Contract cleaners who look after supermarkets and warehouses can't find night staff any more, and they keep asking us for a floor scrubber that does the job alone. I want a driverless scrubber-dryer that picks up loose grit, washes the floor and leaves it dry in one pass, then goes back to charge by itself. Plan on 300 a year. Each should cost us about €14,000 to build, and we can't put more than about €150,000 into tooling.

It should clean at least 3,500 m² an hour for five hours on a charge, carry at least 120 litres of clean water and have room to take all of it back. Dirt along walls and racking has to be picked up too. Our customers' goods lifts take 1.5 m in length and 450 kg without water. Doors are 1.3 m wide, and the lowest racking it drives under is 1.4 m. Floors slope up to 3 degrees, and there is often a short, dry 10-degree ramp between halls, which it has to climb with water on board. Our chargers are 36 V.

Someone weighing up to 100 kg has to be able to ride on it, on level floor, to teach it a new route. It works near people, so it must stop for them and for stairs; we'll want to sell it under IEC 63327. It lives in water, grit and mild alkaline detergent, and cleaners with no tools should be able to empty it and change its brushes.

## Design

**What the floor and the ramp ask for**

1. **Path and speed.** An 800 mm scrub path at 1.5 m/s gives 0.8 × 1.5 × 3,600 = 4,320 m²/h, which leaves time for overlap and turns.

2. **Traction.** I allow 400 kg for the machine and 140 kg for water in use. A 10° ramp needs 540 × 9.81 × sin 10° = 920 N, or 115 N m at a 250 mm wheel, and about 125 N m with rolling resistance. An 800 W motor on a 25:1 wheel reducer gives 60 N m rated and 150 peak. The 8 N m brake holds 8 × 25 = 200 N m at the wheel.

**One driven wheel, and what it costs in grip**

3. **A steered drive wheel in front, two free wheels behind.** Two driven rear wheels would need a grip of only about 0.27 on the ramp. They also need a second motor, reducer and drive, so the cost aim decides against them. With the centre of mass an estimated 270 mm ahead of the rear axle and 390 high, the front wheel carries 27% of the weight on the climb. It then needs a grip of about 0.7, which only a dry ramp gives.

4. **Steering.** Turning the wheel on the spot takes about 0.7 × 2,000 N × 0.025 m = 35 N m. A 200 W servo through 150:1 gives 80. The motor's cables pass down a 34 mm bore on the steering axis, so they only twist.

**Water as bodywork**

5. **The tanks are the body.** Separate tanks behind panels would need a second skin and its brackets. Here a black 140 L clean tank sits on the frame, and a white recovery tank, stopped by a switch at 170 L, hinges on top. Both are HDPE with 9 mm walls. The upper one tips back 35° to open the battery and electronics.

6. **Suction tries to crush the upper tank.** The fan pulls 16 kPa. Over the roof of the dry room under the tank, 0.48 m² × 16 kPa = 7.7 kN. Eleven welded stays prop the roof against the ceiling.

**Scrubbing, sweeping and drying in 1.3 m**

7. **Two rollers.** Discs push grit aside and would need a separate sweeper. Two 140 × 800 mm rollers at 800 rpm scrub and also throw grit into a tray. Each has a 560 W motor and a 20:50 toothed belt: 2.67 N m × 2.5, less losses, is 6.4 N m.

8. **Brush pressure by spring.** A 1,500 N actuator lowers the deck 50 mm on parallel links. It then travels up to 20 mm more against two springs, which add 27 to 165 N each to the deck's own weight. The deck can follow the floor without the actuator moving.

9. **Edges.** Two 410 mm side brushes reach 1,160 mm, 109 beyond the body on each side. Their arms yield 12° inward.

10. **Squeegee.** The curved blade spans 1,023 mm, 112 more than the rollers on each side, and trails ±17° in turns. A rope lifts it, so it rests freely on its castors. Its knobs sit in slots open to the rear, so a squeegee that hooks on something pulls out.

**A rider in a 1.5 m lift**

11. **A folding pedal.** Left down, the step makes the machine 1,588 mm long, so a fixed one would fail the lift. Folded, it sits in a recess of the clean tank. The rider stands about 470 mm behind the axle and takes 1,000 × 470 / 730 = 644 N off the drive wheel. The controller therefore refuses a rider above 2° and holds him to 1 m/s.

**The frame under it all**

12. **One 12 mm S355 plate on two 6 mm rails.** The rails arch over the deck and are 50 mm deep there. With both tanks full, 7,000 N × 730 / 8 = 640 N m on about 13,500 mm³ gives 47 MPa. With a rider too, each end of the 40 mm rear axle sees about 3,020 N × 232 mm = 700 N m, or 111 MPa. Yield is 235 MPa in the rails and, at 40 mm thickness, 345 in the axle; fatigue at the axle's welds is still to be worked out.

13. **Stopping.** A 2D scanner, two front safety edges, the stop button and the tank switch open a two-channel relay, which cuts the drives and drops the brake. Sensors see a floor edge about 950 mm ahead of the drive wheel.

**How each family is made**

- Tanks: rotomoulded with 2° draft, then drilled. Threaded bosses are welded in.
- Console, hood, front face and shoulders: 3 mm ABS, thermoformed and trimmed.
- Lidar tower, handwheel, belt guards, hose cowl and suction port: small injection mouldings, with draft.
- Frame, links, pedal, side doors and apron: laser-cut steel, bent or welded, then painted. The steering bearing's seat and the servo's pilot are milled in one set-up after welding, which sets the gear centres.
- Deck, tray and squeegee beam: stainless 304, for water and detergent.
- Shafts, hubs and spacers: turned. Tank hinge leaves: printed PA12, with no tool.
- Standpipes, sleeves and stays: sawn HDPE, hot-gas welded.
- Bought: motors, reducer, actuators, 36 V 200 Ah battery, fan, wheels, brushes, bearings, sensors, computer and drives.

**Order of assembly**

1. Weld, mill and paint the frame; fit the steering bearing, gear and fork.
2. Press the brake hub and reducer sun onto the motor shaft at the bench, with the shaft's far end on the anvil, so no bearing takes the force. Then fit the reducer to the fork, and after it the motor, brake and wheels.
3. Fit the squeegee linkage, pedal and charging contacts.
4. Bolt the clean tank on from below.
5. Hang the finished deck on its links and fit its actuator.
6. Fit the battery and electronics box. Cables to the upper tank hang in a loop near the hinge. Some sockets share a plug type, so each lead carries its socket's name.
7. Hinge on the recovery tank with its fan and console fitted; add the front face, hooks, squeegee, skirts and tray.
8. Test every function, which also finds a lead in the wrong socket.

**Service**

- The tray slides out to the right behind one knob.
- Side brushes come off downward, with the deck raised, after one star knob each.
- Rollers come out sideways after a skirt on thumb screws and an end plate on two knobs. With the deck raised, the side door must come off too, and that takes a hex key.

**Check against the brief**

- 3,500 m²/h: met on straight runs, at 3,780 with 100 mm of overlap; time lost in turns is to be tested.
- Five hours: to be tested, and missed at full load. The battery allows 7.2 kWh / 5 h = 1.44 kW; rollers, side brushes and fan at rated power take 1.88 kW before motor losses. The battery must exceed 1.88 × 5 = 9.4 kWh by those losses and what traction and electronics draw, and its extra weight be checked against the 450 kg. On the same footprint it grows from 245 mm high to over 245 × 9.4 / 7.2 = 320, which would push the electronics box on top of it into the suction hose, so another place has to be found for the box.
- Water: met by the design volumes, 140 L clean and 170 L recovered.
- 450 kg: open. The machine as drawn, with its 11 kg pedal, takes up the 400 allowed. At 9.4 kWh the 74 kg battery gains 74 × 2.2 / 7.2 = 23 kg, which makes 423. Its share for losses, traction and electronics and the rear brakes come on top, so the machine is to be weighed with them.
- Lift, door and racking: met; under 1,350 long with the pedal folded, 1,160 wide, 1,251 high.
- 3° floors: not shown. At 590 kg the slope takes 38 N m, or about 49 with rolling resistance, of the 60 rated. The drag of brushes and squeegee must fit into the other 11 and is to be measured; grip on wet floor to be tested. 10° ramp: at the full 450 kg it takes 125 × 590 / 540 = 137 N m of the 150 peak, so torque is to be tested, and grip too, dry only. At a sharp ramp foot the raised squeegee, 369 mm behind the rear axle, dips 64 mm from 50 up and drags, which is to be tested too. The rope must lift it at least 20 mm higher. With 54 down to the floor and about 20 of slack for the swing, that takes an actuator stroke of 94 instead of 80, for which room has to be found.
- Walls: swept, but the rollers end 71 mm inside the body's side, so that strip isn't scrubbed. Whether sweeping will do there must be asked of the buyer.
- Rider: shown for the plate only. At the mat's outer corner he would put 445 MPa into a 6 mm pedal, against a yield point of 355, and 280 when centred across the mat. The plate is therefore 10 mm thick, for 445 × 0.6² = 160 MPa at the corner. From there the stop, about 35 mm from the pin, takes 1,000 × 254 / 35 = 7.3 kN, for which pins, threads and welds have to be worked out. The extra 4 mm lie on its outer side, as the folded throttle clears the frame by only 4. Lowered, the pedal weighs 24 N m about its pin; the 600 N gas spring takes 12 of them, so its edge lifts with about 35 N.
- IEC 63327: missed so far. The scanner isn't a certified safety type, and the sides and rear have no safety edges. A certified scanner and those edges must be fitted. The floor-edge sensors reach only the controller board; the safety-rated path they need has to be worked out. Certified types are larger, so room under the nose has to be found, and a place for the rear edge, where pedal, charging contacts and squeegee lie. Stopping for people and at stairs is to be tested, above all on wet floor. Even with no reaction time, stopping within 950 mm takes 1.5² / (2 × 0.95) = 1.2 m/s², or a grip of about 0.3 at the one braked wheel, and nearly 0.4 where a 3° slope down adds 0.5 m/s², so both rear wheels need spring-applied brakes too, whose torque and seat on the fixed axle have to be worked out. The model that follows has none of the changes that this list still asks for, and all of them hold up its release.
- Tool-free care: the tray and emptying the recovery tank, met; about half a litre stays below each outlet of the clean tank, so its legs need drains in their floors; rollers only with the deck down; side brushes, met with the deck raised. Three hex-socket screws would take a key, so each brush hangs on one star knob, and three pins turn it. The knob lies 180 mm in from the bristles' tips, which then hang 50 above the floor and let a hand under.
- 36 V: met by the battery; whether the chargers have a LiFePO4 profile is a question to the buyer.
- Charging by itself: open. The contacts are drawn, the dock has yet to be designed.
- One pass: pick-up of grit and water is to be tested.
- Water, grit, detergent: not shown. Roller and traction motors and the brake need a specified splash rating, and the deck's bare aluminium hubs a soak in the detergent.
- Cost and tooling: not costed; quotes for 300 a year must come before release. Single drive, tanks as body, formed covers and laser-cut frame serve them.
- Another weak spot: the lift drivers on the controller board suit 5-second strokes only, and the longer squeegee stroke takes 94 / 15 = 6.3 s. Stronger ones must be fitted and their heat measured.

design.py (build123d, millimetres) builds the pieces and their assembly, and ends with product, the parts list, where each made piece names the folder of its shop programs. Its other words: bodies: what moves as one, the first standing still; joins: how the copies of a body hold; joints: a tree, each at 0 in the pose drawn; flexible: thin and springy; stops: copies that meet at the end of a range; loops: pins that close a linkage; couples: gears, screws, belts and cables; rolls: how it runs on the floor; springs: their two ends; cables: drawn only; order: each copy with the way it comes from, and how far; show: about six seconds of the product at work; along: threaded on before the wire is fixed; carries: the load of its use; yearly: how many are made in a year; spec: the ratings, loads, sizes and flows of such a product; drives: what moves each axis; unit: two parts of one bought reducer or screw. Part 1 of 7:

FILE: design.py
"""Driverless scrubber-dryer, 36 V, with two roller brushes and two side brushes. It faces +y; brushes and squeegee are drawn raised."""

import functools
import itertools
import math

from build123d import *


UP, DOWN, RIGHT, LEFT, AHEAD, BACK = (0, 0, 1), (0, 0, -1), (1, 0, 0), (-1, 0, 0), (0, 1, 0), (0, -1, 0)
SIDES = (1, -1)  # right, left
DRAFT, ROTO_DRAFT = 1.5, 2  # of the injection mouldings, and of the cores in the tanks' moulds
CLEAR = {3: 3.4, 4: 4.5, 5: 5.5, 6: 6.6, 8: 9, 10: 11}  # clearance holes, ISO 273 medium
PITCH = {3: 0.5, 4: 0.7, 5: 0.8, 6: 1, 8: 1.25, 10: 1.5, 12: 1.75, 16: 1, 18: 1, 22: 1.5, 32: 1.5}
HEADS = {"ISO4762": {3: (5.5, 3, 2.5), 4: (7, 4, 3), 5: (8.5, 5, 4), 6: (10, 6, 5), 8: (13, 8, 6)}, "ISO7380": {3: (5.7, 1.65, 2), 4: (7.6, 2.2, 2.5), 5: (9.5, 2.75, 3), 6: (10.5, 3.3, 4), 8: (14, 4.4, 5), 10: (17.5, 5.5, 6)}}  # diameter, height, key
SHOULDERS = {8: (6, 11, 13, 5.5, 4), 10: (8, 13, 16, 7, 5), 16: (12, 18, 24, 11, 8)}  # ISO 7379: thread, its length, head, its height, key
COUNTERSUNK = (8.96, 2.5)  # ISO 10642 M4: head, key
SEAT, BUSH_PRESS = 0.02, 0.08  # interference of bearings and plastic bushes
SHAFT_SEAT, SHAFT_SEAT_Z = 15.011, (-40, 6)  # ground to m5 for two bearings 6002
STRETCH = 0.97  # a rubber collar's bore, as a share of its pipe
NUTS = {4: (7, 3.2, 5), 6: (10, 5.2, 7), 8: (13, 6.8, 9.2)}  # across flats, height to ISO 4032, height with a nylon ring

# Body: both shells are tanks
WAIST_Y = 480  # the widest place
FULL_REAR, FULL_FRONT = 3.8, 3.3  # how square the plan is: 2 would be an ellipse
WALL, EDGE_R = 9, 14.5
HEM_Z, SILL_Z, FRAME_Z, SPLIT_Z, UPPER_Z = 170, 320, 360, 632, 635
PLAN = (471, -22, 1266)  # clean tank: half width, rear, front
UPPER_ROWS = [(600, 470, -27, 1264), (680, 465, -8, 1258), (770, 456, 18, 1244), (870, 444, 50, 1216), (950, 417, 88, 1176), (1010, 368, 137, 1120), (1060, 301, 205, 1040), (1095, 228, 280, 930), (1115, 148, 355, 790), (1122, 76, 420, 660)]  # height, half width, rear, front
RECESS_X, RECESS_Y, RECESS_Z = 288, 100, 537  # for the pedal; each hollow's size is taken at its closed end
BAY_X, BAY_Y0, BAY_Y1 = 232, 190, 1185  # battery bay
TUNNEL_X, TUNNEL_Z = 220, 870  # dry room under the recovery tank
POCKET_X, POCKET_Y, POCKET_Z = 222, 465, 955  # under the console
WELL_X, WELL_Y, WELL_Z = 170, 620, 1040  # under the hood
NOTCH_X, NOTCH_Y, NOTCH_Z = 56, 105, 722  # round the filler cap
HOSE_X, HOSE_Y, HOSE_Z, HOSE_D, HOSE_BEND, HOSE_LEAN, HOSE_U = -325, 50, 890, 46, 85, 12, 48
GROOVE_W, GROOVE_END, GROOVE_Y = 56, 240, 78
CLIP_X = 130
FILLER_Y, FILLER_LEAN, FILLER_D, FILLER_L = 45, 40, 60, 48
HINGE_X, HINGE_Y, HINGE_Z, HINGE_L, HINGE_PIN = 193, -36, 633, 90, 8
HINGE_W = HINGE_L - 0.4
HINGE_SCREWS = ((-26, 26), (656, 610))  # from the leaf's middle; heights on the upper and the lower tank
TANK_TIP = 35
TANK_BOLTS = [(s * 260, y) for s in SIDES for y in (240, 430, 900, 1130)]
REST_PADS = [(s * x, y) for s in SIDES for x, y in ((380, 330), (330, 950))]
INSERT_5, INSERT_8, INSERT_COLLAR = (14, 15), (20, 24), 1.5  # polyethylene bosses round a closed brass thread: diameter, length
INSERT_PROUD = 2  # under hinge leaves and latches, so that the screw draws on the insert and not on the wall
LATCH_X, LATCH_Z, HOOK_R, HOOK_T, HOOK_BACK, HOOK_WASHER = 340, 596, 80, 6, 22, 4.6  # two hooks keep the tank shut
INTERLOCK_Y, INTERLOCK_Z, INTERLOCK_SCREWS, INTERLOCK_T = 800, (596, 668), [(-14, 0), (14, 0)], 13  # the tank's switch and its magnet
HATCH_Y, HATCH_D, LID_D, LID_T, LID_PCD = 830, 240, 290, 8, 314
GASKET_T, LID_SEAT = 5, 3.5  # the lid's foam, free and squeezed
FAN_Y, FAN_D, FAN_H, FAN_EARS, FAN_GASKET_T, FAN_FEET = 880, 145, 160, 90, 7, 5
EXHAUST_ANGLE, EXHAUST_R, EXHAUST_D, EXHAUST_DROP, ELBOW_DROP = 160, 160, 40, 45, 55
SILENCER_D, SILENCER_EARS = 80, [(-50, 0), (50, 0)]
INLET, CONDUIT, FLOAT_SWITCH = (25, 775), (-100, 330), (-160, 560)
DEFLECTOR = (80, 3, 70)  # diameter, wall, length
STAY_D, STAY_OUT, STAY_PLAY = 30, 3, 0.5  # stays prop the tunnel's roof against the ceiling, for 16 kPa of suction
SHORT_STAYS, LONG_STAYS = [(100, 330), (100, 435), (-100, 435)], [(s * 100, y) for s in SIDES for y in (648, 730, 930, 1030)]
CLEAN_OUTS, CLEAN_OUT_D = [(s * 350, 700) for s in SIDES], 100  # in the floor of both legs, open to hand and hose when the tank is tipped
PIPE_D, PIPE_WALL, PIPE_L, INLET_STUB = 50, 4, 140, 25
SPIGOT_D, SPIGOT_BORE, SPIGOT_BEAD, SPIGOT_LEAN, SPIGOT_IN, SPIGOT_OUT, HOSE_CUFF = 35, 29, 38, 45, 30, 52, 30
SLEEVES, SLEEVE_D = ((400, 975), (505, 692)), 20  # dry ways to the shoulder's camera and sonar: y, z
TAP_AT, GAUGE_AT = (140, 215), (140, 272)  # outlet and level switch of the clean tank: y, z
FULL_Z = 964  # the upper level switch stops the work here, at 170 litres
STRUT_X, STRUT_LOW, STRUT_HIGH, STRUT_BOLT_X, STRUT_BOLTS = 202, (240, 385), (480, 835), 165, 25  # gas springs of the tank
CAMERA_Y, CAMERA_Z, CAMERA_BOLTS, CAMERA_SCREWS = 1195, (832, 745), [(-35, 1160), (35, 1160)], 22.5

# Covers and controls
COVER_GAP, COVER_T = INSERT_COLLAR + 0.05, 3
COVER_OUT = COVER_GAP + COVER_T
SCREEN_AT, SCREEN_LEAN = (0, 243, 1090), 19.5
SCREEN_W, SCREEN_L, BEZEL_T, SCREEN_BODY, SCREEN_SCREWS, GLASS = 256, 154, 6, (226, 126, 30), (240, 100), (223, 126)
CONSOLE_X, CONSOLE_FRONT, CONSOLE_REAR = 269, 599, (0, 76, 938)
CONSOLE_SCREWS, CONSOLE_SCREW_Z = [(s * 258, y) for s in SIDES for y in (104, 203, 325, 560)], 946  # along both sides, and one under the light
LIGHT_Z, LIGHT_L, LIGHT_W, LENS_T, LIGHT_SCREWS, LIGHT_BOARD, LIGHT_SPACER = 984, 460, 28, 12, (-200, -96, 0, 96, 200), (430, 20), 8
STOP_AT, KEY_AT, START_AT, REVERSE_AT = (-162, 352), (-190, 272), (-196, 216), (196, 338)
WHEEL_AT, WHEEL_WAY, HANDWHEEL_D, HANDWHEEL_RISE, HANDWHEEL_RIM, SPINNER_R = (208, 232, 1075), (0.1, -0.3, 0.95), 126, 5, (11, 24), 53
TOWER_Y, TOWER_Z, TOWER_FOOT, TOWER_LEAN, TOWER_WALL = 475, (1128, 1200), (200, 188, 56), 22, 3
TOWER_SEAT = TOWER_Z[0] - 0.05
TOWER_SCREWS, TOWER_CABLE = [(s * x, y) for s in SIDES for x, y in ((20, 438), (38, 452))], (0, 438)
LIDAR_D, LIDAR_H, LIDAR_Z = 103, 72, 1179
HANDLE_ENDS, HANDLE_D, HANDLE_RISE = ((-294, 192), (-294, 292)), 20, 40
HOOD_X, HOOD_FRONT, HOOD_HINGE_Y, HOOD_OPEN = 322, 1105, 603, 80
HOOD_SCREWS = [(s * 28, 586) for s in SIDES], [(s * 28, 622) for s in SIDES]  # on the console, on the hood
FACE_X, FACE_Z = 296, (642, 915)  # front face
FACE_SCREWS, FACE_SONARS = [(s * 281, z) for s in SIDES for z in (668, 885)], [(s * 170, 700) for s in SIDES]
SHOULDER_AT, SHOULDER_WAY = (420, 380, 900), (0.88, -0.2, 0.43)
SHOULDER_EDGE = [(316, 152, 982, 14), (375, 170, 948, 90), (432, 236, 886, 200), (452, 284, 800, 300), (469, 402, 642, 6), (469, 598, 642, 6), (447, 535, 880, 200), (400, 505, 985, 90), (322, 395, 1054, 14), (320, 235, 1027, 200)]
SHOULDER_SCREWS = [(175, 986), (272, 1028), (372, 1041), (425, 662), (572, 662)]  # y, z
POD_H, POD_Y, POD_Z = 36, (225, 415, 425, 480), (835, 915, 965, 1023)  # the camera pod rises, stays and falls between these
POD_CAMERA, SIDE_SONAR, SONAR_D = (452, 945), (505, 692), 20

# Frame
FRAME_T, RAIL_T, LUG_T, LINK_T = 12, 6, 12, 8
UNDER_Z = FRAME_Z - FRAME_T
FRAME_X, RAIL_X, REAR_Y, CROSS_Y, FRONT_CROSS_Y, NOSE_Y = 274, 182, 92, 360, 884, 1248
REAR_Z, REAR_NOTCH, HOSE_ROOM = (148, 512), (78, 275), (140, 226)  # the suction hose sweeps the notch's wider part in a turn
BUSH_GAP, BUSH_L = 1.1, 9.8  # a hub stands off its lug by the flange and the end play
LINK_GAP, LINK_PIN_L = 2.1, 12  # a link between two weldments floats 1.1 each way
AXLE_Y, WHEEL_R, WHEEL_X, WHEEL_HUB, AXLE_D = 330, 125, 385, 70, 40
BATTERY, BATTERY_Y, BATTERY_FOOT = (360, 400, 245), 500, 4
BATTERY_PLUG, PLUG_SIZE, PLUG_SOCKET = (-95, 215), (56, 40, 46), 14
BATTERY_SCREWS = [(s * 140, BATTERY_Y + t * 213) for s in SIDES for t in SIDES]
WAYS = {"hose": (50, 243, 90), "rear": (-98, 225, 56), "right": (130, 835, 40), "left": (-130, 835, 40), "nose": (-130, 1150, 30)}  # through the frame plate: x, y, diameter
SCANNER_Y, SCANNER_EARS, SCANNER_SLOT = 1216, [(s * 40, 0) for s in SIDES], (170, 262)
EDGE_AT, EDGE_TOE, EDGE_DIP = (125, 1212), 22, 21  # the edge sensors turn out and down, and meet the floor 950 ahead of the drive wheel
DROP_AT, HORN_AT, RAIL_WAYS, RAIL_WAY_D = (130, 205), (1150, 242), [(160, 328), (1110, 275)], 30
BAR_X, BAR_Y, BAR_TOP, BAR_T, SWEEP_R, BAR_WAY = 330, 1140, 215, 20, 184, (-128, 1222)  # the bar behind the bumper, clear of the steered drive
FILTER_AT, PUMP_AT, VALVE_AT = (235, 275), (346, 275), (500, 326)  # on the left rail: y, z
FILTER_EARS, PUMP_EARS, VALVE_EARS, DROP_EARS = [(-32, 8), (32, 8)], [(s * 36, t * 40) for s in SIDES for t in SIDES], [(-26, 0), (26, 0)], [(-19, 0), (19, 0)]
HORN_EARS = [(-30, 0), (30, 0)]

# Skirts
SKIRT_T, SKIRT_GAP, BRACKET_T, BRACKET_W, BRACKET_BOLT, BRACKET_DROPS = 3, 4, 5, 30, 26, (36, 118)
DOOR_LINE = [(469, 490), (468, 725, 1500), (456, 862)]
APRON_HALF = [(455, 868), (418, 1170, 290), (120, 1262, 500)]
APRON_LINE = APRON_HALF + [(-x, *rest) for x, *rest in APRON_HALF[::-1]]
DOOR_BRACKETS, APRON_BRACKETS = (22, 352), (24, 474)  # along the line
BUMPER_T, BUMPER_H, BUMPER_FROM, BUMPER_Z = 22, 30, 90, 187
TOE_HALF, TOE_Z, TOE_EDGE_Z = 200, 45, 50  # the apron comes down before the drive wheel, with a second safety edge

# Pedal and charging contacts
PEDAL_Y, PEDAL_Z, PEDAL_T, PEDAL_X, PEDAL_TOP, PEDAL_FOOT = 50, 178, 6, 258, 530, 199
PEDAL_PLATE_T = 10  # for a rider at the mat's corner; its tread stays PEDAL_T from the pin, and the rest lies on the outer side
PEDAL_NOTCH, SCALLOP = (96, 295), (111, 28)
KNUCKLE_X, KNUCKLE_L, KNUCKLE = 200, 90, (-18, 17, -17, 38)  # its section about the pin
LEDGE_Y = (8, 31)
PULL_X, PULL_LOW, PULL_HIGH = -275, (27, 198), (38, 503)  # the pedal's gas spring
REAR_SONARS, PEDAL_BUFFERS = [(s * 198, 450) for s in SIDES], [(s * 110, 470) for s in SIDES]
MAT, MAT_T = (-245, 85, 305, 432), 10  # the rider stands on it: x from, to, z from, to
THROTTLE_AT, THROTTLE, THROTTLE_EARS = (150, 385), (70, 110), [(0, -48), (0, 48)]
PEDAL_SWITCH, PEDAL_SWITCH_GAP, PEDAL_LEAD = (160, 258), 3, (256, 236)
PEDAL_REACH = REAR_Y - PEDAL_Y - PEDAL_T - PEDAL_SWITCH_GAP
CONTACT_X, CONTACT_Y, CONTACT_Z, CONTACT, CONTACT_SCREWS = 112, 33, 173, (48, 20, 5), 16
RIB_T, RIB_Z, RIB_SCREWS, LUG_DROP, LUG_RISE = 15, (224, 256), (232, 248), 3, 30  # each contact hangs on two ribs, above the suction hose
CONTACT_LEAD_Z = sum(RIB_Z) / 2
REAR_LEADS = [(s * CONTACT_X, CONTACT_LEAD_Z) for s in SIDES] + [(-160, 330), PEDAL_LEAD]  # through the rear plate
SOCKET_AT = (-130, 310)  # for the charger's plug, behind the pedal
COWL_X, COWL_Z, COWL_SCREWS = 77, (223, 283), [(s * 86, 272) for s in SIDES]

# Steering and traction
STEER_Y, STEER_RANGE, STEER_TRIP, STEER_STOP = 1060, 93, 95, 98  # the controller's range, the limit switches, the hard stops
SLEW_D, SLEW_OD, SLEW_B, SLEW_PITCH, SLEW_PCI, SLEW_PCO, SLEW_HOLES = 80, 165, 22, 124, 97, 148, 10  # bolted crossed roller bearing
MODULE, GEAR_TEETH, PINION_TEETH, GEAR_W, BACKLASH = 2, 100, 20, 20, 0.12
PINION_TURN = Rot(0, 0, 180 / PINION_TEETH)  # a gap faces the gear's tooth
PINION_X = MODULE * (GEAR_TEETH + PINION_TEETH) / 2
SLEW_SEAT, SERVO_BORE, PILOT_PLAY = 3, 40, 0.04  # both are milled in one set-up, after welding
SLEW_Z = UNDER_Z + SLEW_SEAT - SLEW_B
GEAR_BOSS, CABLE_BORE = 7, 34
GEAR_Z = SLEW_Z - GEAR_BOSS - GEAR_W
SERVO_PCD, SERVO_SHAFT, PINION_L = 52, 14, 33
QUILL_FLANGE, QUILL_D, FLAG_T, FLAG_R, FLAG_W, STOP_R = 11, 40, 6, 95, 30, 88
READER_ANGLE, READER_SCREWS, LIMIT_R, LIMIT_SCREWS = 45, [(82, -10), (82, 10)], 104, [(0, -10), (0, 10)]
FORK_X, FORK_W, REDUCER_PCD, MOTOR_PCD, WHEEL_PCD, BRAKE_PCD, TRACTION_RATIO = 58, 62, 132, 128, 84, 90, 25
MOTOR_TAIL, BRAKE_D, BRAKE_L, ENCODER_EARS, SUN_Z, FORK_WAY_D = 122, 103, 42.8, [(0, 29), (0, -29)], 4, 32
BRAKE_KEY_Z, BRAKE_KEY_L, BRAKE_HUB_L = MOTOR_TAIL + 11, 18, 21
FORK_WAY_Z = GEAR_Z - LUG_T - 26

# Scrub deck
LIFT = 50  # brushes and blades above the floor, as drawn
DECK_Y, DECK_X, DECK_SIDE_T, DECK_T, DECK_TOP, DECK_HALF = 690, 410, 6, 3, 200, 158
ROLLER_D, ROLLER_L, ROLLER_U, ROLLER_HEX = 140, 800, 80, 55
ROLLER_Z = LIFT + ROLLER_D / 2
BELT_PITCH, BIG_TEETH, SMALL_TEETH, BELT_C, BELT_W = 5, 50, 20, 135.39, 15  # HTD 5M, 450 long
PULLEY_Z, PULLEY_L = 8, 28
HOUSING_PCD, BRUSH_MOTOR_PCD, BRUSH_MOTOR_L, HUB_END, HUB_PIN_Z, KEY_Z = 62, 70, 176, -70, -56, 20
DECK_NOSE = DECK_HALF + 14  # a side plate's idler end; its drive end is flush with the hood, to let the tray pass
GUARD_EARS, IDLER_KNOBS, SKIRT_SCREWS = [(-ROLLER_U + s * 60, 68) for s in SIDES], [(ROLLER_U + s * 60, 62) for s in SIDES], [(163, -5), (-146, -5)]
ROLLER_FLOAT = 2  # at each end, for the weldment's tolerance and the core's growth in warm water
SKIRT_SPACER, SKIRT_RUBBER, SKIRT_STRIP = 57, 4, 2
LINK_Y, LINK_Z, LINK_L, LINK_W, TIE_AT, TIE_D = 400, (222, 275), 250, 24, 62, 16
DECK_FLOAT = 20  # once the bristles stand, the yoke slides on down against two springs
DECK_TRAVEL = (0, LIFT + DECK_FLOAT)
GUIDE_X, GUIDE_L, YOKE = 50, 50, (140, 52)
DECK_SPRING = (26, 2.5, GUIDE_L - LINK_T)  # outside, wire, fitted length
YOKE_Z = DECK_TOP + LUG_T + DECK_SPRING[2]
RAM_Y, RAM_L, CHEEK_RISE, CHEEK_GAP = 760, 225, 26, 24
RAM_Z = YOKE_Z + LINK_T + CHEEK_RISE
PORTAL_X, PORTAL_T, PORTAL_BOLTS = 118, 8, [(s * 154, RAM_Y) for s in SIDES]
TRAY, TRAY_Y, TRAY_Z, TRAY_T, TRAY_KNOB_Z = (ROLLER_L, 52, 45), 504, 79, 1.5, 146  # it slides out to the right
TRAY_PLAY, TRAY_RAIL_T, TRAY_RAIL_H, HANGER_T = 1, 2, 12, 6
SPRAY_AT, SPRAY_D, SPRAY_HOLES, NIPPLE_X = (831, 181), 16, range(-360, 361, 90), -45

# Side brushes
BRUSH_X, BRUSH_Y, BRUSH_D, BRUSH_TUFTS = 375, 1050, 410, 48  # spread as on the floor, 1160 over both; raised, the bristles hang 25 further in
ARM_PIVOT, ARM_Z, ARM_T, ARM_YIELD = (270, 895), 114, 6, 12
ARM_POST, DECK_POST, GUARD_ROLLER = (350, 945), (385, 865), (442, 1050)
PIVOT_L, HUB_D, POST_L, POST_GROOVE, POST_NECK = 40, 30, 22, 16.5, 8
HUB_L = PIVOT_L - 2.2
BRUSH_LUG_Z = ARM_Z - 1.1 + PIVOT_L
GEARMOTOR_PCD, BRUSH_PCD, BRUSH_TOP, BRUSH_PIN_Z = 45, 50, 96, 12
DRIVE_PIN_IN = 6  # three pins in the hub turn the brush, and one knob holds it

# Squeegee
BLADE_R, BLADE_Y, BLADE_ANGLE, BEAM_ANGLE = 858, 819, 36.6, 34.6  # rear face of the rear blade, its centre, half angles
BEAM_Z, BEAM_T, BEAM_W, BEAM_WALL, BAND_Z, BAND_T, BLADE_T = 102, 8, 38, 5, 73, 2, (4, 3)
BLADE_GIVE = 4  # the blades bend over by so much before the castors stand
BEAM_R = BLADE_R - BLADE_T[0]
BEAM_TOP = BEAM_Z + BEAM_T
BAND_SCREW_Z, BLADE_PINS, FRONT_BAND_SCREWS, BLADE_SLITS = 88, range(-30, 31, 10), (-33, -20, -7, 7, 20, 33), range(-30, 31, 5)
BAND_ANGLE, CLAMP_L, BEAM_END_T, EAR_R, EAR_ANGLE = 34.1, 26, 8, 874, 32  # a screw at each end draws the rear band tight round its blade
DRAW_R, DRAW_GAP = BLADE_R + BAND_T + LUG_T / 2, BLADE_R * math.radians(BEAM_ANGLE - BAND_ANGLE)
FRONT_R = BEAM_R - BEAM_W
STRIPS = {  # inner radius, thickness, half angle, lower and upper edge, holes and their size
    "rear wall": (BEAM_R - BEAM_WALL, BEAM_WALL, BEAM_ANGLE, BAND_Z, BEAM_Z, BLADE_PINS, 4),
    "rear blade": (BEAM_R, BLADE_T[0], BLADE_ANGLE, LIFT, BEAM_Z, BLADE_PINS, CLEAR[4]),
    "rear band": (BLADE_R, BAND_T, BAND_ANGLE, BAND_Z, BEAM_Z, (), 0),
    "front wall": (FRONT_R, BEAM_WALL, BEAM_ANGLE, BAND_Z, BEAM_Z, FRONT_BAND_SCREWS, 5),
    "front blade": (FRONT_R - BLADE_T[1], BLADE_T[1], BEAM_ANGLE, LIFT, BEAM_Z, FRONT_BAND_SCREWS, CLEAR[5]),
    "front band": (FRONT_R - BLADE_T[1] - BAND_T, BAND_T, BEAM_ANGLE, BAND_Z, BEAM_Z, FRONT_BAND_SCREWS, CLEAR[5]),
}
END_ROLLER, END_ROLLER_D = (452, 108), 88
CASTOR_AT, CASTOR_SCREWS, CASTOR_PLATE_T, CASTOR_TRAIL, CASTOR_H = (371, -9), [(322, 49), (372, 71)], 4, 21, 70
CASTOR_SPACER = LIFT + BLADE_GIVE + CASTOR_H - BEAM_TOP
KNOB_AT, PORT_SCREWS, PORT_Y, PORT_FRONT, STUB_AT, STUB_D, STUB_LEAN = (105, -10), [(s * 66, -12) for s in SIDES], -16, 39, (12, 5, 140), 38, 35
STUB_IN, STUB_OUT = 18, 34
PORT_GASKET_T, PORT_Z = 1.5, BEAM_TOP + 1  # two washers stop the squeeze
SWING_Y, SWING_Z, SWING_RANGE = 420, 173, 17  # until the front blade nears a rear tyre
TRAIL_Y, TRAIL_Z, TRAIL_L, TRAIL_X, SWING_W = 245, (138, 178), 150, 15, 44  # parallel links
ROPE_X, ROPE_Y, SHEAVE_R, WINCH_Z, WINCH_TIP = -60, 104, 15, 326, 235
WINCH_SCREWS = [(ROPE_X + x, y) for x in (28, -72) for y in (315, 400)]

# Electronics
BOX, BOX_Y, BOX_T, DAMPER_H = (360, 440, 90), 500, 2, 20
BOX_Z = FRAME_Z + BATTERY[2] + DAMPER_H
DAMPERS = [(s * 160, BOX_Y + t * 90) for s in SIDES for t in SIDES]
LID_SCREWS = [(BOX_Y + t * 150, BOX_Z + 78) for t in SIDES]
BOX_WAY, BOX_WAY_AT, LANE, STANDOFF_D, CLINCH_4 = (150, 36), (87, 64), 73, 4.2, 5.4
BOARD, BOARD_AT, BOARD_HOLES, BOARD_RISE = (174, 100), (88, 345), [(s * 82, t * 45) for s in SIDES for t in SIDES] + [(24, -8)], 8
PLUG_ROWS = {  # the controller's sockets from left to right, along its rear and its front edge: pin 1's y, first x, pitch, names
    "rear": (-43, -72, 12, ("horn", "squeegee lift", "pump", "valve", "lamp", "switches", "handwheel", "tank full", "rear sonars", "left sonar", "front sonars", "right sonar", "pedal")),
    "front": (43, -60, 12, ("supply", "safety", "brake", "deck lift", "left drop", "rear limit", "front limit", "right drop", "tank empty", "computer", "drives", "deck sensor")),
}
PLUGS = {name: (x + k * pitch, y) for y, x, pitch, names in PLUG_ROWS.values() for k, name in enumerate(names)}
LIGHT_PLUG = -86
UNITS = {  # x, y, width, length, height
    "Computer": (-88, 345, 160, 110, 50),
    "Traction drive": (-85, 458, 130, 86, 42),
    "Cleaning drive": (70, 458, 160, 86, 42),
    "Steering drive": (-105, 548, 100, 60, 36),
    "Converter 24 V": (5, 548, 100, 60, 34),
    "Converter 12 V": (115, 548, 100, 60, 34),
    "Fuse block": (-115, 660, 90, 60, 40),
    "Charge diode": (-122, 604, 60, 40, 30),
    "Key relay": (-58, 604, 50, 40, 35),
    "Drive fuses": (40, 604, 120, 44, 30),
    "Contactor": (-25, 660, 60, 60, 55),
    "Safety relay": (45, 660, 70, 60, 50),
    "Router": (125, 680, 84, 56, 26),
    "Inertial unit": (130, 604, 44, 36, 16),
}


# Planes, patterns and the features that all pieces are built from


def level(z):
    return Plane.XY.offset(z)


def side(x):
    """Sketched in y and z; its normal is +x."""
    return Plane.YZ.offset(x)


def across(y):
    """Sketched in x and z; its normal is -y."""
    return Plane.XZ.offset(-y)


def sin(degrees):
    return math.sin(math.radians(degrees))


def cos(degrees):
    return math.cos(math.radians(degrees))


def tan(degrees):
    return math.tan(math.radians(degrees))


def drafted(half, run):
    """A hollow's half width, so far from its closed end."""
    return half + run * tan(ROTO_DRAFT)


def circle(pcd, count, start=0, centre=(0, 0)):
    return [(centre[0] + pcd / 2 * cos(start + 360 * k / count), centre[1] + pcd / 2 * sin(start + 360 * k / count)) for k in range(count)]


def corners(width, length, centre=(0, 0)):
    return [(centre[0] + s * width / 2, centre[1] + t * length / 2) for s, t in ((1, 1), (-1, 1), (-1, -1), (1, -1))]


def moved(spots, by):
    return [(u + by[0], v + by[1], *rest) for u, v, *rest in spots]


def both(half):
    """An outline from its right half."""
    return list(half) + [(-u, *rest) for u, *rest in half[::-1]]


def oblong(u0, u1, v0, v1, r=0):
    return [(u0, v0, r), (u1, v0, r), (u1, v1, r), (u0, v1, r)]


def path(points, closed=False):
    """A line through corners (u, v). A third number rounds the corner, or chamfers it if it is negative."""
    spots, cuts = [Vector(p[0], p[1]) for p in points], []
    for k, (spot, point) in enumerate(zip(spots, points)):
        r = point[2] if len(point) > 2 and (closed or 0 < k < len(points) - 1) else 0
        if not r:
            cuts.append((spot, None, spot))
            continue
        back, on = (spots[k - 1] - spot).normalized(), (spots[(k + 1) % len(spots)] - spot).normalized()
        half = math.acos(back.dot(on)) / 2
        reach = r / math.tan(half) if r > 0 else -r
        crown = spot + (back + on).normalized() * (r / math.sin(half) - r) if r > 0 else None
        cuts.append((spot + back * reach, crown, spot + on * reach))
    edges = []
    for k, (start, crown, end) in enumerate(cuts):
        if (end - start).length > 1e-6:
            edges.append(Edge.make_line(start, end) if crown is None else Edge.make_three_point_arc(start, crown, end))
        following = cuts[(k + 1) % len(cuts)][0]
        if (closed or k < len(cuts) - 1) and (following - end).length > 1e-6:
            edges.append(Edge.make_line(end, following))
    return Wire(edges)


def beside(points, distance):
    """The same corners, a distance to the left, with concentric radii."""
    spots, out = [Vector(p[0], p[1]) for p in points], []
    ways = [(b - a).normalized() for a, b in zip(spots, spots[1:])]
    for k, (spot, point) in enumerate(zip(spots, points)):
        before, after = ways[max(k - 1, 0)], ways[min(k, len(ways) - 1)]
        shift = Vector(0, 0, 1).cross(before + after) * (distance / (1 + before.dot(after)))
        r = point[2] - math.copysign(1, before.cross(after).Z) * distance if len(point) > 2 else 0
        out.append((spot.X + shift.X, spot.Y + shift.Y, r))
    return out


def plate(plane, outline, thickness, mode=Mode.ADD):
    extrude(plane * Face(path(outline, True)), thickness, dir=plane.z_dir, mode=mode)


def window(plane, outline, depth):
    plate(plane, outline, depth, Mode.SUBTRACT)


def bent(plane, line, thickness, width):
    """Sheet along a middle line, from the plane to a width."""
    plate(plane, beside(line, thickness / 2) + beside(line, -thickness / 2)[::-1], width)


def rods(plane, spots, d, length, mode=Mode.ADD):
    extrude([plane * Pos(u, v) * Face(Wire.make_circle(d / 2)) for u, v in spots], length, dir=plane.z_dir, mode=mode)


def holes(plane, spots, d, depth):
    rods(plane, spots, d, depth, Mode.SUBTRACT)


def rod(d, z0, z1, mode=Mode.ADD):
    rods(level(z0), [(0, 0)], d, z1 - z0, mode)


def bore(d, z0, z1):
    rod(d, z0, z1, Mode.SUBTRACT)


def hexagon(flats, z0, z1, mode=Mode.ADD):
    plate(level(z0), circle(flats / cos(30), 6), z1 - z0, mode)


def turned(section, mode=Mode.ADD):
    """A section of corners (radius, z), revolved about z."""
    revolve(Plane.XZ * Face(path(section, True)), Axis.Z, mode=mode)


def block(x0, x1, y0, y1, z0, z1, r=0):
    box = Solid.make_box(x1 - x0, y1 - y0, z1 - z0, Plane((x0, y0, z0)))
    return box.fillet(r, box.edges()) if r else box


def peg(plane, d, z0, z1):
    return Solid.make_cylinder(d / 2, z1 - z0, plane.offset(z0))


def pan(width, length, height, t):
    """A tray on z = 0 with four walls folded up, and open corners."""
    for plane, span, run in ((Plane.XZ, width, length), (Plane.YZ, length, width)):
        line = both([(span / 2 - t / 2, height), (span / 2 - t / 2, t / 2, 1.5 * t)])
        bent(plane.offset(3 * t - run / 2), line, t, run - 6 * t)


def facing(origin, way, x_dir=None):
    way = Vector(way).normalized()
    x_dir = Vector(x_dir or (RIGHT if abs(way.X) < 0.7 else AHEAD))
    return Plane(origin, x_dir - way * x_dir.dot(way), way)


def plumb(origin, way):
    """A plane on a wall, with its y upward."""
    return facing(origin, way, Vector(UP).cross(Vector(way)))


def spread(plane, spots):
    return [Plane(plane.location * Pos(*spot)) for spot in spots]


# The skin


def outline(half, rear, front, count=14):
    """Points round a plan that lies between an ellipse and a rectangle."""
    rays = [(cos(90 * k / count), sin(90 * k / count)) for k in range(count + 1)]
    nose, tail = [[(half * c / (abs(c) ** n + s**n) ** (1 / n), WAIST_Y + (end - WAIST_Y) * s / (abs(c) ** n + s**n) ** (1 / n)) for c, s in rays] for end, n in ((front, FULL_FRONT), (rear, FULL_REAR))]
    right = nose[::-1] + tail[1:]
    return right + [(-x, y) for x, y in right[-2:0:-1]]


def ring(points):
    return Wire([Edge.make_spline([Vector(p) for p in points], periodic=True, parameters=list(range(len(points) + 1)))])


@functools.cache
def plan(inset=0):
    edge = ring(outline(*PLAN)).edge()
    return ring([edge.position_at(k / 120) - inset * Vector(UP).cross(edge.tangent_at(k / 120)) for k in range(120)])


@functools.cache
def dome(inset=0):
    """The white body, lofted through its rows; with an inset, the body that lies so far inside it."""
    if not inset:
        runs = [0, *itertools.accumulate(math.dist(a[:2], b[:2]) for a, b in zip(UPPER_ROWS, UPPER_ROWS[1:]))]
        tail, nose = [Edge.make_spline([Vector(row[1], row[k], row[0]) for row in UPPER_ROWS], parameters=runs).geom_adaptor() for k in (2, 3)]
        rows = [(tail.Value(runs[-1] * k / 24), nose.Value(runs[-1] * k / 24)) for k in range(25)]  # even steps keep the loft from waving
        return Solid.make_loft([ring([(x, y, a.Z()) for x, y in outline(a.X(), a.Y(), b.Y())]) for a, b in rows])
    skin = dome().faces().sort_by(SortBy.AREA)[-1]
    rows = [[skin.position_at(u / 84, v / 30) - inset * skin.normal_at(u / 84, v / 30) for u in range(84)] for v in range(31)]
    for k, z in ((0, UPPER_ROWS[0][0] - 2), (-1, UPPER_ROWS[-1][0] - inset)):
        rows[k] = [(p.X, p.Y, z) for p in rows[k]]
    return Solid.make_loft([ring(row) for row in rows])


def seat(body, origin, way):
    """The plane that touches a body where a line from outside first meets it."""
    point, normal = min(body.find_intersection_points(Axis(origin, way)), key=lambda hit: (hit[0] - Vector(origin)).length)
    return facing(point, normal if normal.dot(Vector(way)) < 0 else -normal)


@functools.cache
def on_top(x, y):
    return seat(dome(), (x, y, 1500), DOWN)


@functools.cache
def on_end(x, z, end):
    return seat(dome(), (x, end * 2000, z), (0, -end, 0))


@functools.cache
def on_side(y, z, hand=1):
    return seat(dome(), (hand * 900, y, z), (-hand, 0, 0))


def softened(body, r):
    """Rounds every sharp edge: the powder doesn't fill them."""
    body, sides = body.solid(), {}
    for face in body.faces():
        for edge in face.edges():
            sides.setdefault(edge, []).append(face)
    return body.fillet(r, [e for e, f in sides.items() if len(f) == 2 and f[0].normal_at(e @ 0.5).get_angle(f[1].normal_at(e @ 0.5)) > 12])


def swell(value, steps):
    """0 before the first step and after the last, 1 between the middle two."""
    ease = lambda f: (1 - cos(180 * min(max(f, 0), 1))) / 2
    return min(ease((value - steps[0]) / (steps[1] - steps[0])), ease((steps[3] - value) / (steps[3] - steps[2])))


@functools.cache
def shoulder_blank():
    """A sheet that lies on the right shoulder, with the camera pod and the sonar boss, before it is trimmed."""
    skin, columns, rows = dome().faces().sort_by(SortBy.AREA)[-1], 56, 44

    def inner(u, v):
        p = skin.position_at(u, v)
        boss = swell(math.hypot(p.Y - SIDE_SONAR[0], p.Z - SIDE_SONAR[1]), (-2, -1, 8, 46))
        return p + skin.normal_at(u, v) * (COVER_GAP + POD_H * swell(p.Y, POD_Y) * swell(p.Z, POD_Z) + 10 * boss)

    def outer(u, v):
        p = inner(u, v)
        normal = (inner(u + 1e-5, v) - p).cross(inner(u, v + 1e-5) - p).normalized()
        return p + normal * math.copysign(COVER_T, normal.dot(skin.normal_at(u, v)))

    def rib(v):
        a, b = [Edge.make_spline([face(0.22 + 0.18 * k / columns, v) for k in range(columns + 1)], parameters=list(range(columns + 1))) for face in (inner, outer)]
        return Wire([a, Edge.make_line(a @ 1, b @ 1), b, Edge.make_line(b @ 0, a @ 0)])

    return Solid.make_loft([rib(0.02 + 0.63 * k / rows) for k in range(rows + 1)])


@functools.cache
def on_shoulder(y, z, hand=1):
    """A plane on the outside of a shoulder cover."""
    right = seat(shoulder_blank(), (900, y, z), LEFT)
    return facing((hand * right.origin.X, right.origin.Y, right.origin.Z), (hand * right.z_dir.X, right.z_dir.Y, right.z_dir.Z))


def along(line, distance, z, hand=1):
    """A plane on the outside of a skirt, so far along its middle line."""
    wire = path(line)
    point, way = wire.position_at(distance / wire.length), wire.tangent_at(distance / wire.length).cross(Vector(UP))
    point, way = Vector(hand * point.X, point.Y, z), Vector(hand * way.X, way.Y, 0)
    return Plane(point + way * SKIRT_T / 2, Vector(UP).cross(way), way)


def on_blade(radius, angle, z=BAND_SCREW_Z):
    """A plane across the squeegee's radius; its normal points to the rear."""
    return facing((radius * sin(angle), BLADE_Y - radius * cos(angle), z), (sin(angle), -cos(angle), 0))


# Frames that several pieces share
SCREEN = facing(SCREEN_AT, (0, -sin(SCREEN_LEAN), cos(SCREEN_LEAN)))
HANDWHEEL = facing(WHEEL_AT, WHEEL_WAY)
LIGHT = facing(on_end(0, LIGHT_Z, -1).offset(COVER_OUT + 0.5).origin, on_end(0, LIGHT_Z, -1).z_dir)
HOOD = facing((0, 850, 1100), (0, sin(10), cos(10)))
FACE = facing((0, 1240, 780), (0, cos(12), sin(12)))
SHOULDERS_AT = [facing((s * SHOULDER_AT[0], *SHOULDER_AT[1:]), (s * SHOULDER_WAY[0], *SHOULDER_WAY[1:]), (0, s, 0)) for s in SIDES]
FILLER = facing((0, FILLER_Y, SPLIT_Z), (0, -sin(FILLER_LEAN), cos(FILLER_LEAN)))
GROOVE_FLOOR = facing((0, GROOVE_Y, UPPER_Z), (0, -cos(HOSE_LEAN), sin(HOSE_LEAN)))
HOSE_PLANE = facing((0, HOSE_Y, UPPER_Z), GROOVE_FLOOR.z_dir)
HOSE_V = (HOSE_Z - UPPER_Z) / cos(HOSE_LEAN)  # the stowed hose's height, along the groove's floor
CLIP = GROOVE_FLOOR.shift_origin(GROOVE_FLOOR.from_local_coords((CLIP_X, HOSE_V - (GROOVE_Y - HOSE_Y) * sin(HOSE_LEAN), 0)))
U_Z = UPPER_Z - SPIGOT_OUT * cos(SPIGOT_LEAN) + HOSE_U * sin(SPIGOT_LEAN)  # the centre of the hose's bend
U_Y = HOSE_Y + (U_Z - UPPER_Z) * tan(HOSE_LEAN) + HOSE_U / cos(HOSE_LEAN)
SPIGOT = facing((HOSE_X, U_Y + HOSE_U * cos(SPIGOT_LEAN) + SPIGOT_OUT * sin(SPIGOT_LEAN), UPPER_Z), (0, -sin(SPIGOT_LEAN), -cos(SPIGOT_LEAN)))
SLEEVE_X = drafted(POCKET_X, POCKET_Y - SLEEVES[0][0]), drafted(TUNNEL_X, SLEEVES[1][0] - BAY_Y0)
SILENCER_AT = circle(2 * EXHAUST_R, 1, EXHAUST_ANGLE, (0, FAN_Y))[0]
LOWER_SKIN = Solid.extrude(Face(plan()), (0, 0, SPLIT_Z))
LATCHES = [plumb(p.origin, p.z_dir).offset(INSERT_PROUD) for s in SIDES for p in [seat(LOWER_SKIN, (s * LATCH_X, 2000, LATCH_Z), BACK)]]
KEEPERS = [plumb(seat(dome(), p.from_local_coords((0, HOOK_R, 100)), -p.z_dir).origin, p.z_dir).offset(INSERT_PROUD) for p in LATCHES]
HOOK_TURN = 360 - math.degrees(math.asin((HOOK_BACK + 5) / HOOK_R))  # until its back meets the keeper
INTERLOCK = plumb((drafted(BAY_X, INTERLOCK_Z[0] - FRAME_Z), INTERLOCK_Y, INTERLOCK_Z[0]), (-cos(ROTO_DRAFT), 0, sin(ROTO_DRAFT)))
MAGNET = plumb((drafted(TUNNEL_X, INTERLOCK_Y - BAY_Y0), INTERLOCK_Y, INTERLOCK_Z[1]), (-cos(ROTO_DRAFT), sin(ROTO_DRAFT), 0))
EDGE_SENSORS = [facing((s * EDGE_AT[0], EDGE_AT[1], UNDER_Z), DOWN, (cos(EDGE_TOE), -s * sin(EDGE_TOE), 0)) for s in SIDES]
CONSOLE_SEATS = [on_top(*spot) for spot in CONSOLE_SCREWS] + [on_end(0, CONSOLE_SCREW_Z, -1)]
HANDLE_FEET = [on_top(*end) for end in HANDLE_ENDS]
HANDLE_RUN = HANDLE_FEET[1].origin - HANDLE_FEET[0].origin
HANDLE = Plane((HANDLE_FEET[0].origin + HANDLE_FEET[1].origin) / 2, HANDLE_RUN, HANDLE_RUN.cross(HANDLE_FEET[0].z_dir + HANDLE_FEET[1].z_dir).cross(HANDLE_RUN)).offset(0.8)
CROWN_Z = UPPER_ROWS[-1][0] + COVER_OUT
FAN_SCREWS = circle(2 * FAN_EARS, 3, 90, (0, FAN_Y))
LID_KNOBS = circle(LID_PCD, 3, 270, (0, HATCH_Y))
STUB = facing(STUB_AT, (0, sin(STUB_LEAN), cos(STUB_LEAN)))
STEER = Pos(0, STEER_Y)
TRACTION = Location(Plane((0, STEER_Y, WHEEL_R), AHEAD, RIGHT))
DECK_SIDES = [Pos(0, DECK_Y) * Rot(0, 0, turn) * Location(Plane((DECK_X, 0, ROLLER_Z), AHEAD, RIGHT)) for turn in (0, 180)]
DRIVES = [at * Pos(-ROLLER_U, 0) * Rot(0, 0, 90) for at in DECK_SIDES]  # the motor lies along x
IDLERS = [at * Pos(ROLLER_U, 0) for at in DECK_SIDES]
BRACKETS = [along(DOOR_LINE, s, SILL_Z, hand) for hand in SIDES for s in DOOR_BRACKETS] + [along(APRON_LINE, s, z, hand) for s, z in zip(APRON_BRACKETS, (SILL_Z, UNDER_Z)) for hand in SIDES]
BUMPER_LEAD, TOE_LEAD = [along(APRON_LINE, path(APRON_LINE).length / 2 - BAR_WAY[0] + 6, z) for z in (BUMPER_Z, TOE_EDGE_Z + BUMPER_H / 2)]
BRACKET_BOLTS = [p.offset(-SKIRT_T - BRACKET_BOLT).origin for p in BRACKETS]
STOP_ANGLE = 180 - STEER_STOP - math.degrees(math.asin((FLAG_W + HEADS["ISO4762"][8][0]) / 2 / STOP_R))
TRIP_ANGLE = 180 - STEER_TRIP - math.degrees(math.asin(FLAG_W / 2 / FLAG_R))
LIMITS = [STEER * Rot(0, 0, s * TRIP_ANGLE) * Pos(LIMIT_R, 0, FRAME_Z) for s in SIDES]
READER = STEER * Rot(0, 0, READER_ANGLE) * Pos(0, 0, FRAME_Z)

# Inserts are welded into drilled holes of the tanks, as the moulds carry none; each plane's normal points out of the tank
SMALL_INSERTS = [*CONSOLE_SEATS, *[on_top(*spot) for spot in HOOD_SCREWS[0]], *[on_end(*spot, 1) for spot in FACE_SCREWS], *[on_side(*spot, hand) for hand in SIDES for spot in SHOULDER_SCREWS], *spread(MAGNET, INTERLOCK_SCREWS), CLIP]
HANDLE_SEATS = spread(HANDLE.offset(INSERT_COLLAR), [(s * HANDLE_RUN.length / 2, 0) for s in SIDES])
HINGE_SEATS = [[facing(seat(body, (hand * HINGE_X + x, -200, z), AHEAD).origin, BACK).offset(INSERT_PROUD) for hand in SIDES for x in HINGE_SCREWS[0]] for body, z in zip((dome(), LOWER_SKIN), HINGE_SCREWS[1])]
UPPER_INSERTS = [facing((x, y, TUNNEL_Z), DOWN) for x, y in FAN_SCREWS + CAMERA_BOLTS + [(s * STRUT_BOLT_X, STRUT_HIGH[0] + t * STRUT_BOLTS) for s in SIDES for t in SIDES]] + HINGE_SEATS[0] + HANDLE_SEATS + KEEPERS
LOWER_INSERTS = [facing((x, y, FRAME_Z), DOWN) for x, y in TANK_BOLTS] + [facing(p, DOWN) for p in BRACKET_BOLTS[:6]] + HINGE_SEATS[1] + LATCHES
LID_INSERTS = [facing((*spot, WELL_Z), UP) for spot in LID_KNOBS]


def on_channel(y, z, hand):
    return facing((hand * drafted(RECESS_X, RECESS_Z - z), y, z), (-hand * cos(ROTO_DRAFT), 0, -sin(ROTO_DRAFT)))


TAP, PLUG = on_channel(*TAP_AT, -1), on_channel(*TAP_AT, 1)
GAUGES = [on_channel(*GAUGE_AT, -1), facing((*FLOAT_SWITCH, TUNNEL_Z), DOWN)]


def unit_screws(name):
    x, y, width, length, height = UNITS[name]
    return corners(width - 20, length - 20)[:: 1 if width > 120 else 2]


TAPS = {  # tapped holes of bought units: thread, plane, spots, depth along the plane's normal
    "Battery": (6, level(BATTERY[2]), moved(DAMPERS, (0, -BATTERY_Y)), -12),
    "Slew inner ring": (5, level(0), circle(SLEW_PCI, SLEW_HOLES, 18), SLEW_B),
    "Steering servo": (5, level(0), circle(SERVO_PCD, 4, 45), 12),
    "Servo shaft": (5, level(GEAR_Z + 1.5 - FRAME_Z), [(0, 0)], 14),
    "Reducer case": (8, level(FORK_X), circle(REDUCER_PCD, 4), -14),
    "Reducer output": (8, level(-38), circle(WHEEL_PCD, 6), 15),
    "Traction motor": (5, level(MOTOR_TAIL), circle(BRAKE_PCD, 3), -11),
    "Brake": (3, level(MOTOR_TAIL + BRAKE_L), ENCODER_EARS, -8),
    "Roller motor": (6, level(-DECK_SIDE_T), circle(BRUSH_MOTOR_PCD, 4, 45), -13),
    "Motor pulley": (4, side(6.2), [(0, 4)], 5.3),
    "Roller pulley": (4, side(9.5), [(0, 4)], 10.5),
    "Brush gearmotor": (5, level(0), circle(GEARMOTOR_PCD, 4, 45), 12),
    "Gearmotor shaft": (5, level(BRUSH_TOP - ARM_Z - ARM_T), [(0, 0)], 8.5),
    "Lidar base": (6, level(0), [(0, 0)], 10),
    "Handwheel shaft": (5, level(HANDWHEEL_RISE + 17.5), [(0, 0)], -11),
    "Screen": (3, level(0), corners(*SCREEN_SCREWS), BEZEL_T - 0.5),
    "Camera": (3, level(0), [(s * CAMERA_SCREWS, 0) for s in SIDES], 7),
    "Damper": (6, level(DAMPER_H), [(0, 0)], -9),
    "Small insert": (5, level(INSERT_COLLAR), [(0, 0)], 3 - INSERT_5[1]),
    "Lid insert": (5, level(LID_SEAT), [(0, 0)], 3 - INSERT_5[1]),
    "Insert": (8, level(0), [(0, 0)], 6 - INSERT_8[1]),
    **{name: (4, level(0), unit_screws(name), 9) for name in UNITS},
}


def tap(name):
    d, plane, spots, depth = TAPS[name]
    holes(plane, spots, d, depth)


# Tanks


def bay_room(t=0):
    with BuildPart() as bay:
        with BuildSketch(level(FRAME_Z)):
            with Locations((0, (BAY_Y0 + BAY_Y1) / 2)):
                RectangleRounded(2 * (BAY_X + t), BAY_Y1 - BAY_Y0 + 2 * t, 40 + t)
        extrude(amount=400, taper=-ROTO_DRAFT)
        extrude(bay.faces().sort_by(Axis.Z)[0], amount=20)
    return bay.part


def core(half, y0, y1, z0, z1, r, t=0):
    """A hollow that is closed at y0 and opens toward y1, with draft on its sides; t makes it larger all round."""
    edge = both([(drafted(half + t, -t), y0 - math.copysign(t, y1 - y0)), (drafted(half + t, abs(y1 - y0)), y1)])
    body = Solid.extrude(level(z0 - t) * Face(path(edge, True)), (0, 0, z1 - z0 + 2 * t))
    return body.fillet(r + t, body.edges())


def hose_notch(t=0):
    return Pos(HOSE_X, 0) * Rot(90, 0, 0) * core(GROOVE_W / 2, U_Z - HOSE_U - 24, 800, -SPIGOT.origin.Y - 18, 200, 14, t)


@functools.cache
def clean_body(t=0):
    """The black tank as a solid; with t, the room inside a wall of that thickness."""
    with BuildPart() as channel:  # pedal recess, and the frame's seat
        plate(side(-400), [(-200, 0), (1500, 0), (1500, FRAME_Z + t), (drafted(RECESS_Y + t, RECESS_Z - FRAME_Z), FRAME_Z + t, 20 - t), (RECESS_Y + t, RECESS_Z + t, 24 + t), (-200, RECESS_Z + t)], 800)
        plate(across(1600), both([(drafted(RECESS_X + t, RECESS_Z - z), z) for z in (-10, SPLIT_Z)]), 1900, Mode.INTERSECT)
        fillet(channel.edges().filter_by(lambda e: abs(e.center().X) > 200 and e.center().Z > 300 and -199 < e.center().Y < 1499), 16 + t)
    with BuildPart() as body:
        extrude(Face(plan(t)).moved(Pos(0, 0, HEM_Z + t)), SPLIT_Z - HEM_Z - 2 * t, dir=UP)
        holes(side(-600), [(AXLE_Y, WHEEL_R)], 2 * (WHEEL_R + 20 + t), 1200)  # wheel arches
        window(side(-600), [(AXLE_Y + 60 - t, 0), (1400, 0), (1400, SILL_Z + t), (AXLE_Y + 60 - t, SILL_Z + t, 20 + t)], 1200)  # room for the deck
        add([channel.part, bay_room(t), hose_notch(t)], mode=Mode.SUBTRACT)
    return softened(body.part, EDGE_R - t)


def clean_holes():
    """Plane, diameter and depth of each hole that is drilled after moulding."""
    return [*[(p, *INSERT_8) for p in LOWER_INSERTS], *[(p, *INSERT_5) for p in spread(INTERLOCK, INTERLOCK_SCREWS)], *[(facing((x, y, SPLIT_Z), UP), 10, 12) for x, y in REST_PADS], (facing(FILLER.origin, UP), 48, 12), (TAP, 20, 12), (PLUG, 20, 12), (GAUGES[0], 16, 12)]


def make_clean_tank():
    with BuildPart() as tank:
        add(clean_body().cut(clean_body(WALL)).cut(*[peg(p, d, -depth, 14) for p, d, depth in clean_holes()]), clean=False)
    return tank.part

@functools.cache
def recovery_body(t=0):
    """The white tank as a solid; with t, the room inside a wall of that thickness. All its hollows open to the front or the rear."""
    half = GROOVE_W / 2 + t
    with BuildPart() as groove:
        plate(across(300), [(HOSE_X - half, 550), (HOSE_X + half, 550), (HOSE_X + half, HOSE_Z - half, HOSE_BEND - half), (GROOVE_END + t, HOSE_Z - half, 14 + t), (GROOVE_END + t, HOSE_Z + half, 14 + t), (HOSE_X - half, HOSE_Z + half, HOSE_BEND + half)], 400)
        split(bisect_by=GROOVE_FLOOR.offset(-t))
        fillet(groove.faces().filter_by(GROOVE_FLOOR).sort_by(Axis.Y)[-1].edges().filter_by(lambda e: e.center().Z > 560), 8 + t)
    with BuildPart() as body:
        add(dome(t))
        split(bisect_by=level(UPPER_Z + t))
        add([groove.part, core(TUNNEL_X, BAY_Y0, 1500, 500, TUNNEL_Z, 30, t)], mode=Mode.SUBTRACT)
        add(core(NOTCH_X, NOTCH_Y, -200, 500, NOTCH_Z, 12, t), mode=Mode.SUBTRACT)
        add(core(POCKET_X, POCKET_Y, -200, POCKET_Z, 1300, 12, t), mode=Mode.SUBTRACT)
        add(core(WELL_X, WELL_Y, 1500, WELL_Z, 1300, 12, t), mode=Mode.SUBTRACT)
    return softened(body.part, EDGE_R - t)


def recovery_holes():
    pipes = [(facing((*spot, TUNNEL_Z), DOWN), PIPE_D, 12) for spot in ((0, FAN_Y), INLET, CONDUIT)] + [(facing((*CONDUIT, POCKET_Z), UP), PIPE_D, 12), (SPIGOT, SPIGOT_D, SPIGOT_IN + 2)]
    pipes += [(facing((hand * x, *spot), (-hand, 0, 0)), SLEEVE_D, 12) for hand in SIDES for spot, x in zip(SLEEVES, SLEEVE_X)]
    pipes += [(facing(on_side(*spot, hand).origin, (hand, 0, 0)), SLEEVE_D, 26) for hand in SIDES for spot in SLEEVES]
    pipes += [(facing((*spot, TUNNEL_Z), DOWN), STAY_D, 12) for spot in SHORT_STAYS + LONG_STAYS]
    return [*[(p, *INSERT_5) for p in SMALL_INSERTS + LID_INSERTS], *[(p, *INSERT_8) for p in UPPER_INSERTS], *pipes, (GAUGES[1], 16, 12)]


def make_recovery_tank():
    hatches = [peg(facing((0, HATCH_Y, WELL_Z), UP), HATCH_D, -12, 1), *[peg(facing((*spot, UPPER_Z), DOWN), CLEAN_OUT_D, -12, 1) for spot in CLEAN_OUTS]]
    with BuildPart() as tank:
        add(recovery_body().cut(recovery_body(WALL)).cut(*hatches, *[peg(p, d, -depth, 18) for p, d, depth in recovery_holes()]), clean=False)
    return tank.part


def tube(d, wall, length):
    with BuildPart() as piece:
        rod(d, 0, length)
        bore(d - 2 * wall, 0, length)
    return piece.part


def make_filler_neck():
    with BuildPart() as neck:
        rod(FILLER_D, -FILLER_D, FILLER_L)
        bore(FILLER_D - 10, -FILLER_D, FILLER_L)
        split(bisect_by=Plane((0, 0, 0), RIGHT, (0, sin(FILLER_LEAN), cos(FILLER_LEAN))))
    return neck.part


def make_standpipe():
    return tube(PIPE_D, PIPE_WALL, PIPE_L)


def make_conduit():
    return tube(PIPE_D, PIPE_WALL, POCKET_Z - TUNNEL_Z + 10)  # a dry way through the water


def sleeve(k, more):
    return tube(SLEEVE_D, 3, round(on_side(*SLEEVES[k]).origin.X - SLEEVE_X[k]) + more)


def make_camera_sleeve():
    return sleeve(0, 8)


def make_sonar_sleeve():
    return sleeve(1, 0)


def stay(ceiling):
    with BuildPart() as piece:  # it is welded into the tunnel's roof, and bears on the ceiling under suction
        rod(STAY_D, -STAY_OUT, ceiling - WALL - STAY_PLAY - TUNNEL_Z)
    return piece.part


def make_short_stay():
    return stay(POCKET_Z)


def make_long_stay():
    return stay(WELL_Z)


def make_drain_spigot():
    r, bead, end = SPIGOT_D / 2, SPIGOT_BEAD / 2, SPIGOT_OUT
    with BuildPart() as spigot:  # the clamp sits behind its bead
        turned([(SPIGOT_BORE / 2, -SPIGOT_IN), (r, -SPIGOT_IN), (r, end - 9), (bead, end - 7.5), (bead, end - 6), (r - 0.5, end), (SPIGOT_BORE / 2, end)])
    return spigot.part


def make_deflector():
    return tube(*DEFLECTOR)  # turns the inlet's jet down into the basket


def make_tank_hook():
    r, back = HOOK_R, -HOOK_BACK
    edge = [(12, -12, 11), (12, 20, 10), (-5, 50, 10), (-5, r + 6, 4), (16, r + 6, 2), (16, r + 20, 6), (back, r + 20, 8), (back, -12, 20)]
    return cut_plate(level(0), edge, HOOK_T, ([(0, 0)], 10.3))


def make_tank_lid():
    with BuildPart() as lid:  # three knobs draw it down on the collars of their inserts
        rod(LID_D, 0, LID_T)
        plate(level(0), oblong(-35, 35, 0, LID_D / 2 + 22, 12), LID_T)  # finger tab
        rods(level(0), circle(LID_PCD, 3, 270), 38, LID_T)
        holes(level(0), circle(LID_PCD, 3, 270), CLEAR[6], LID_T)
    return lid.part


def make_lid_gasket():
    return tube(LID_D - 4, (LID_D - HATCH_D) / 2 - 6, GASKET_T)
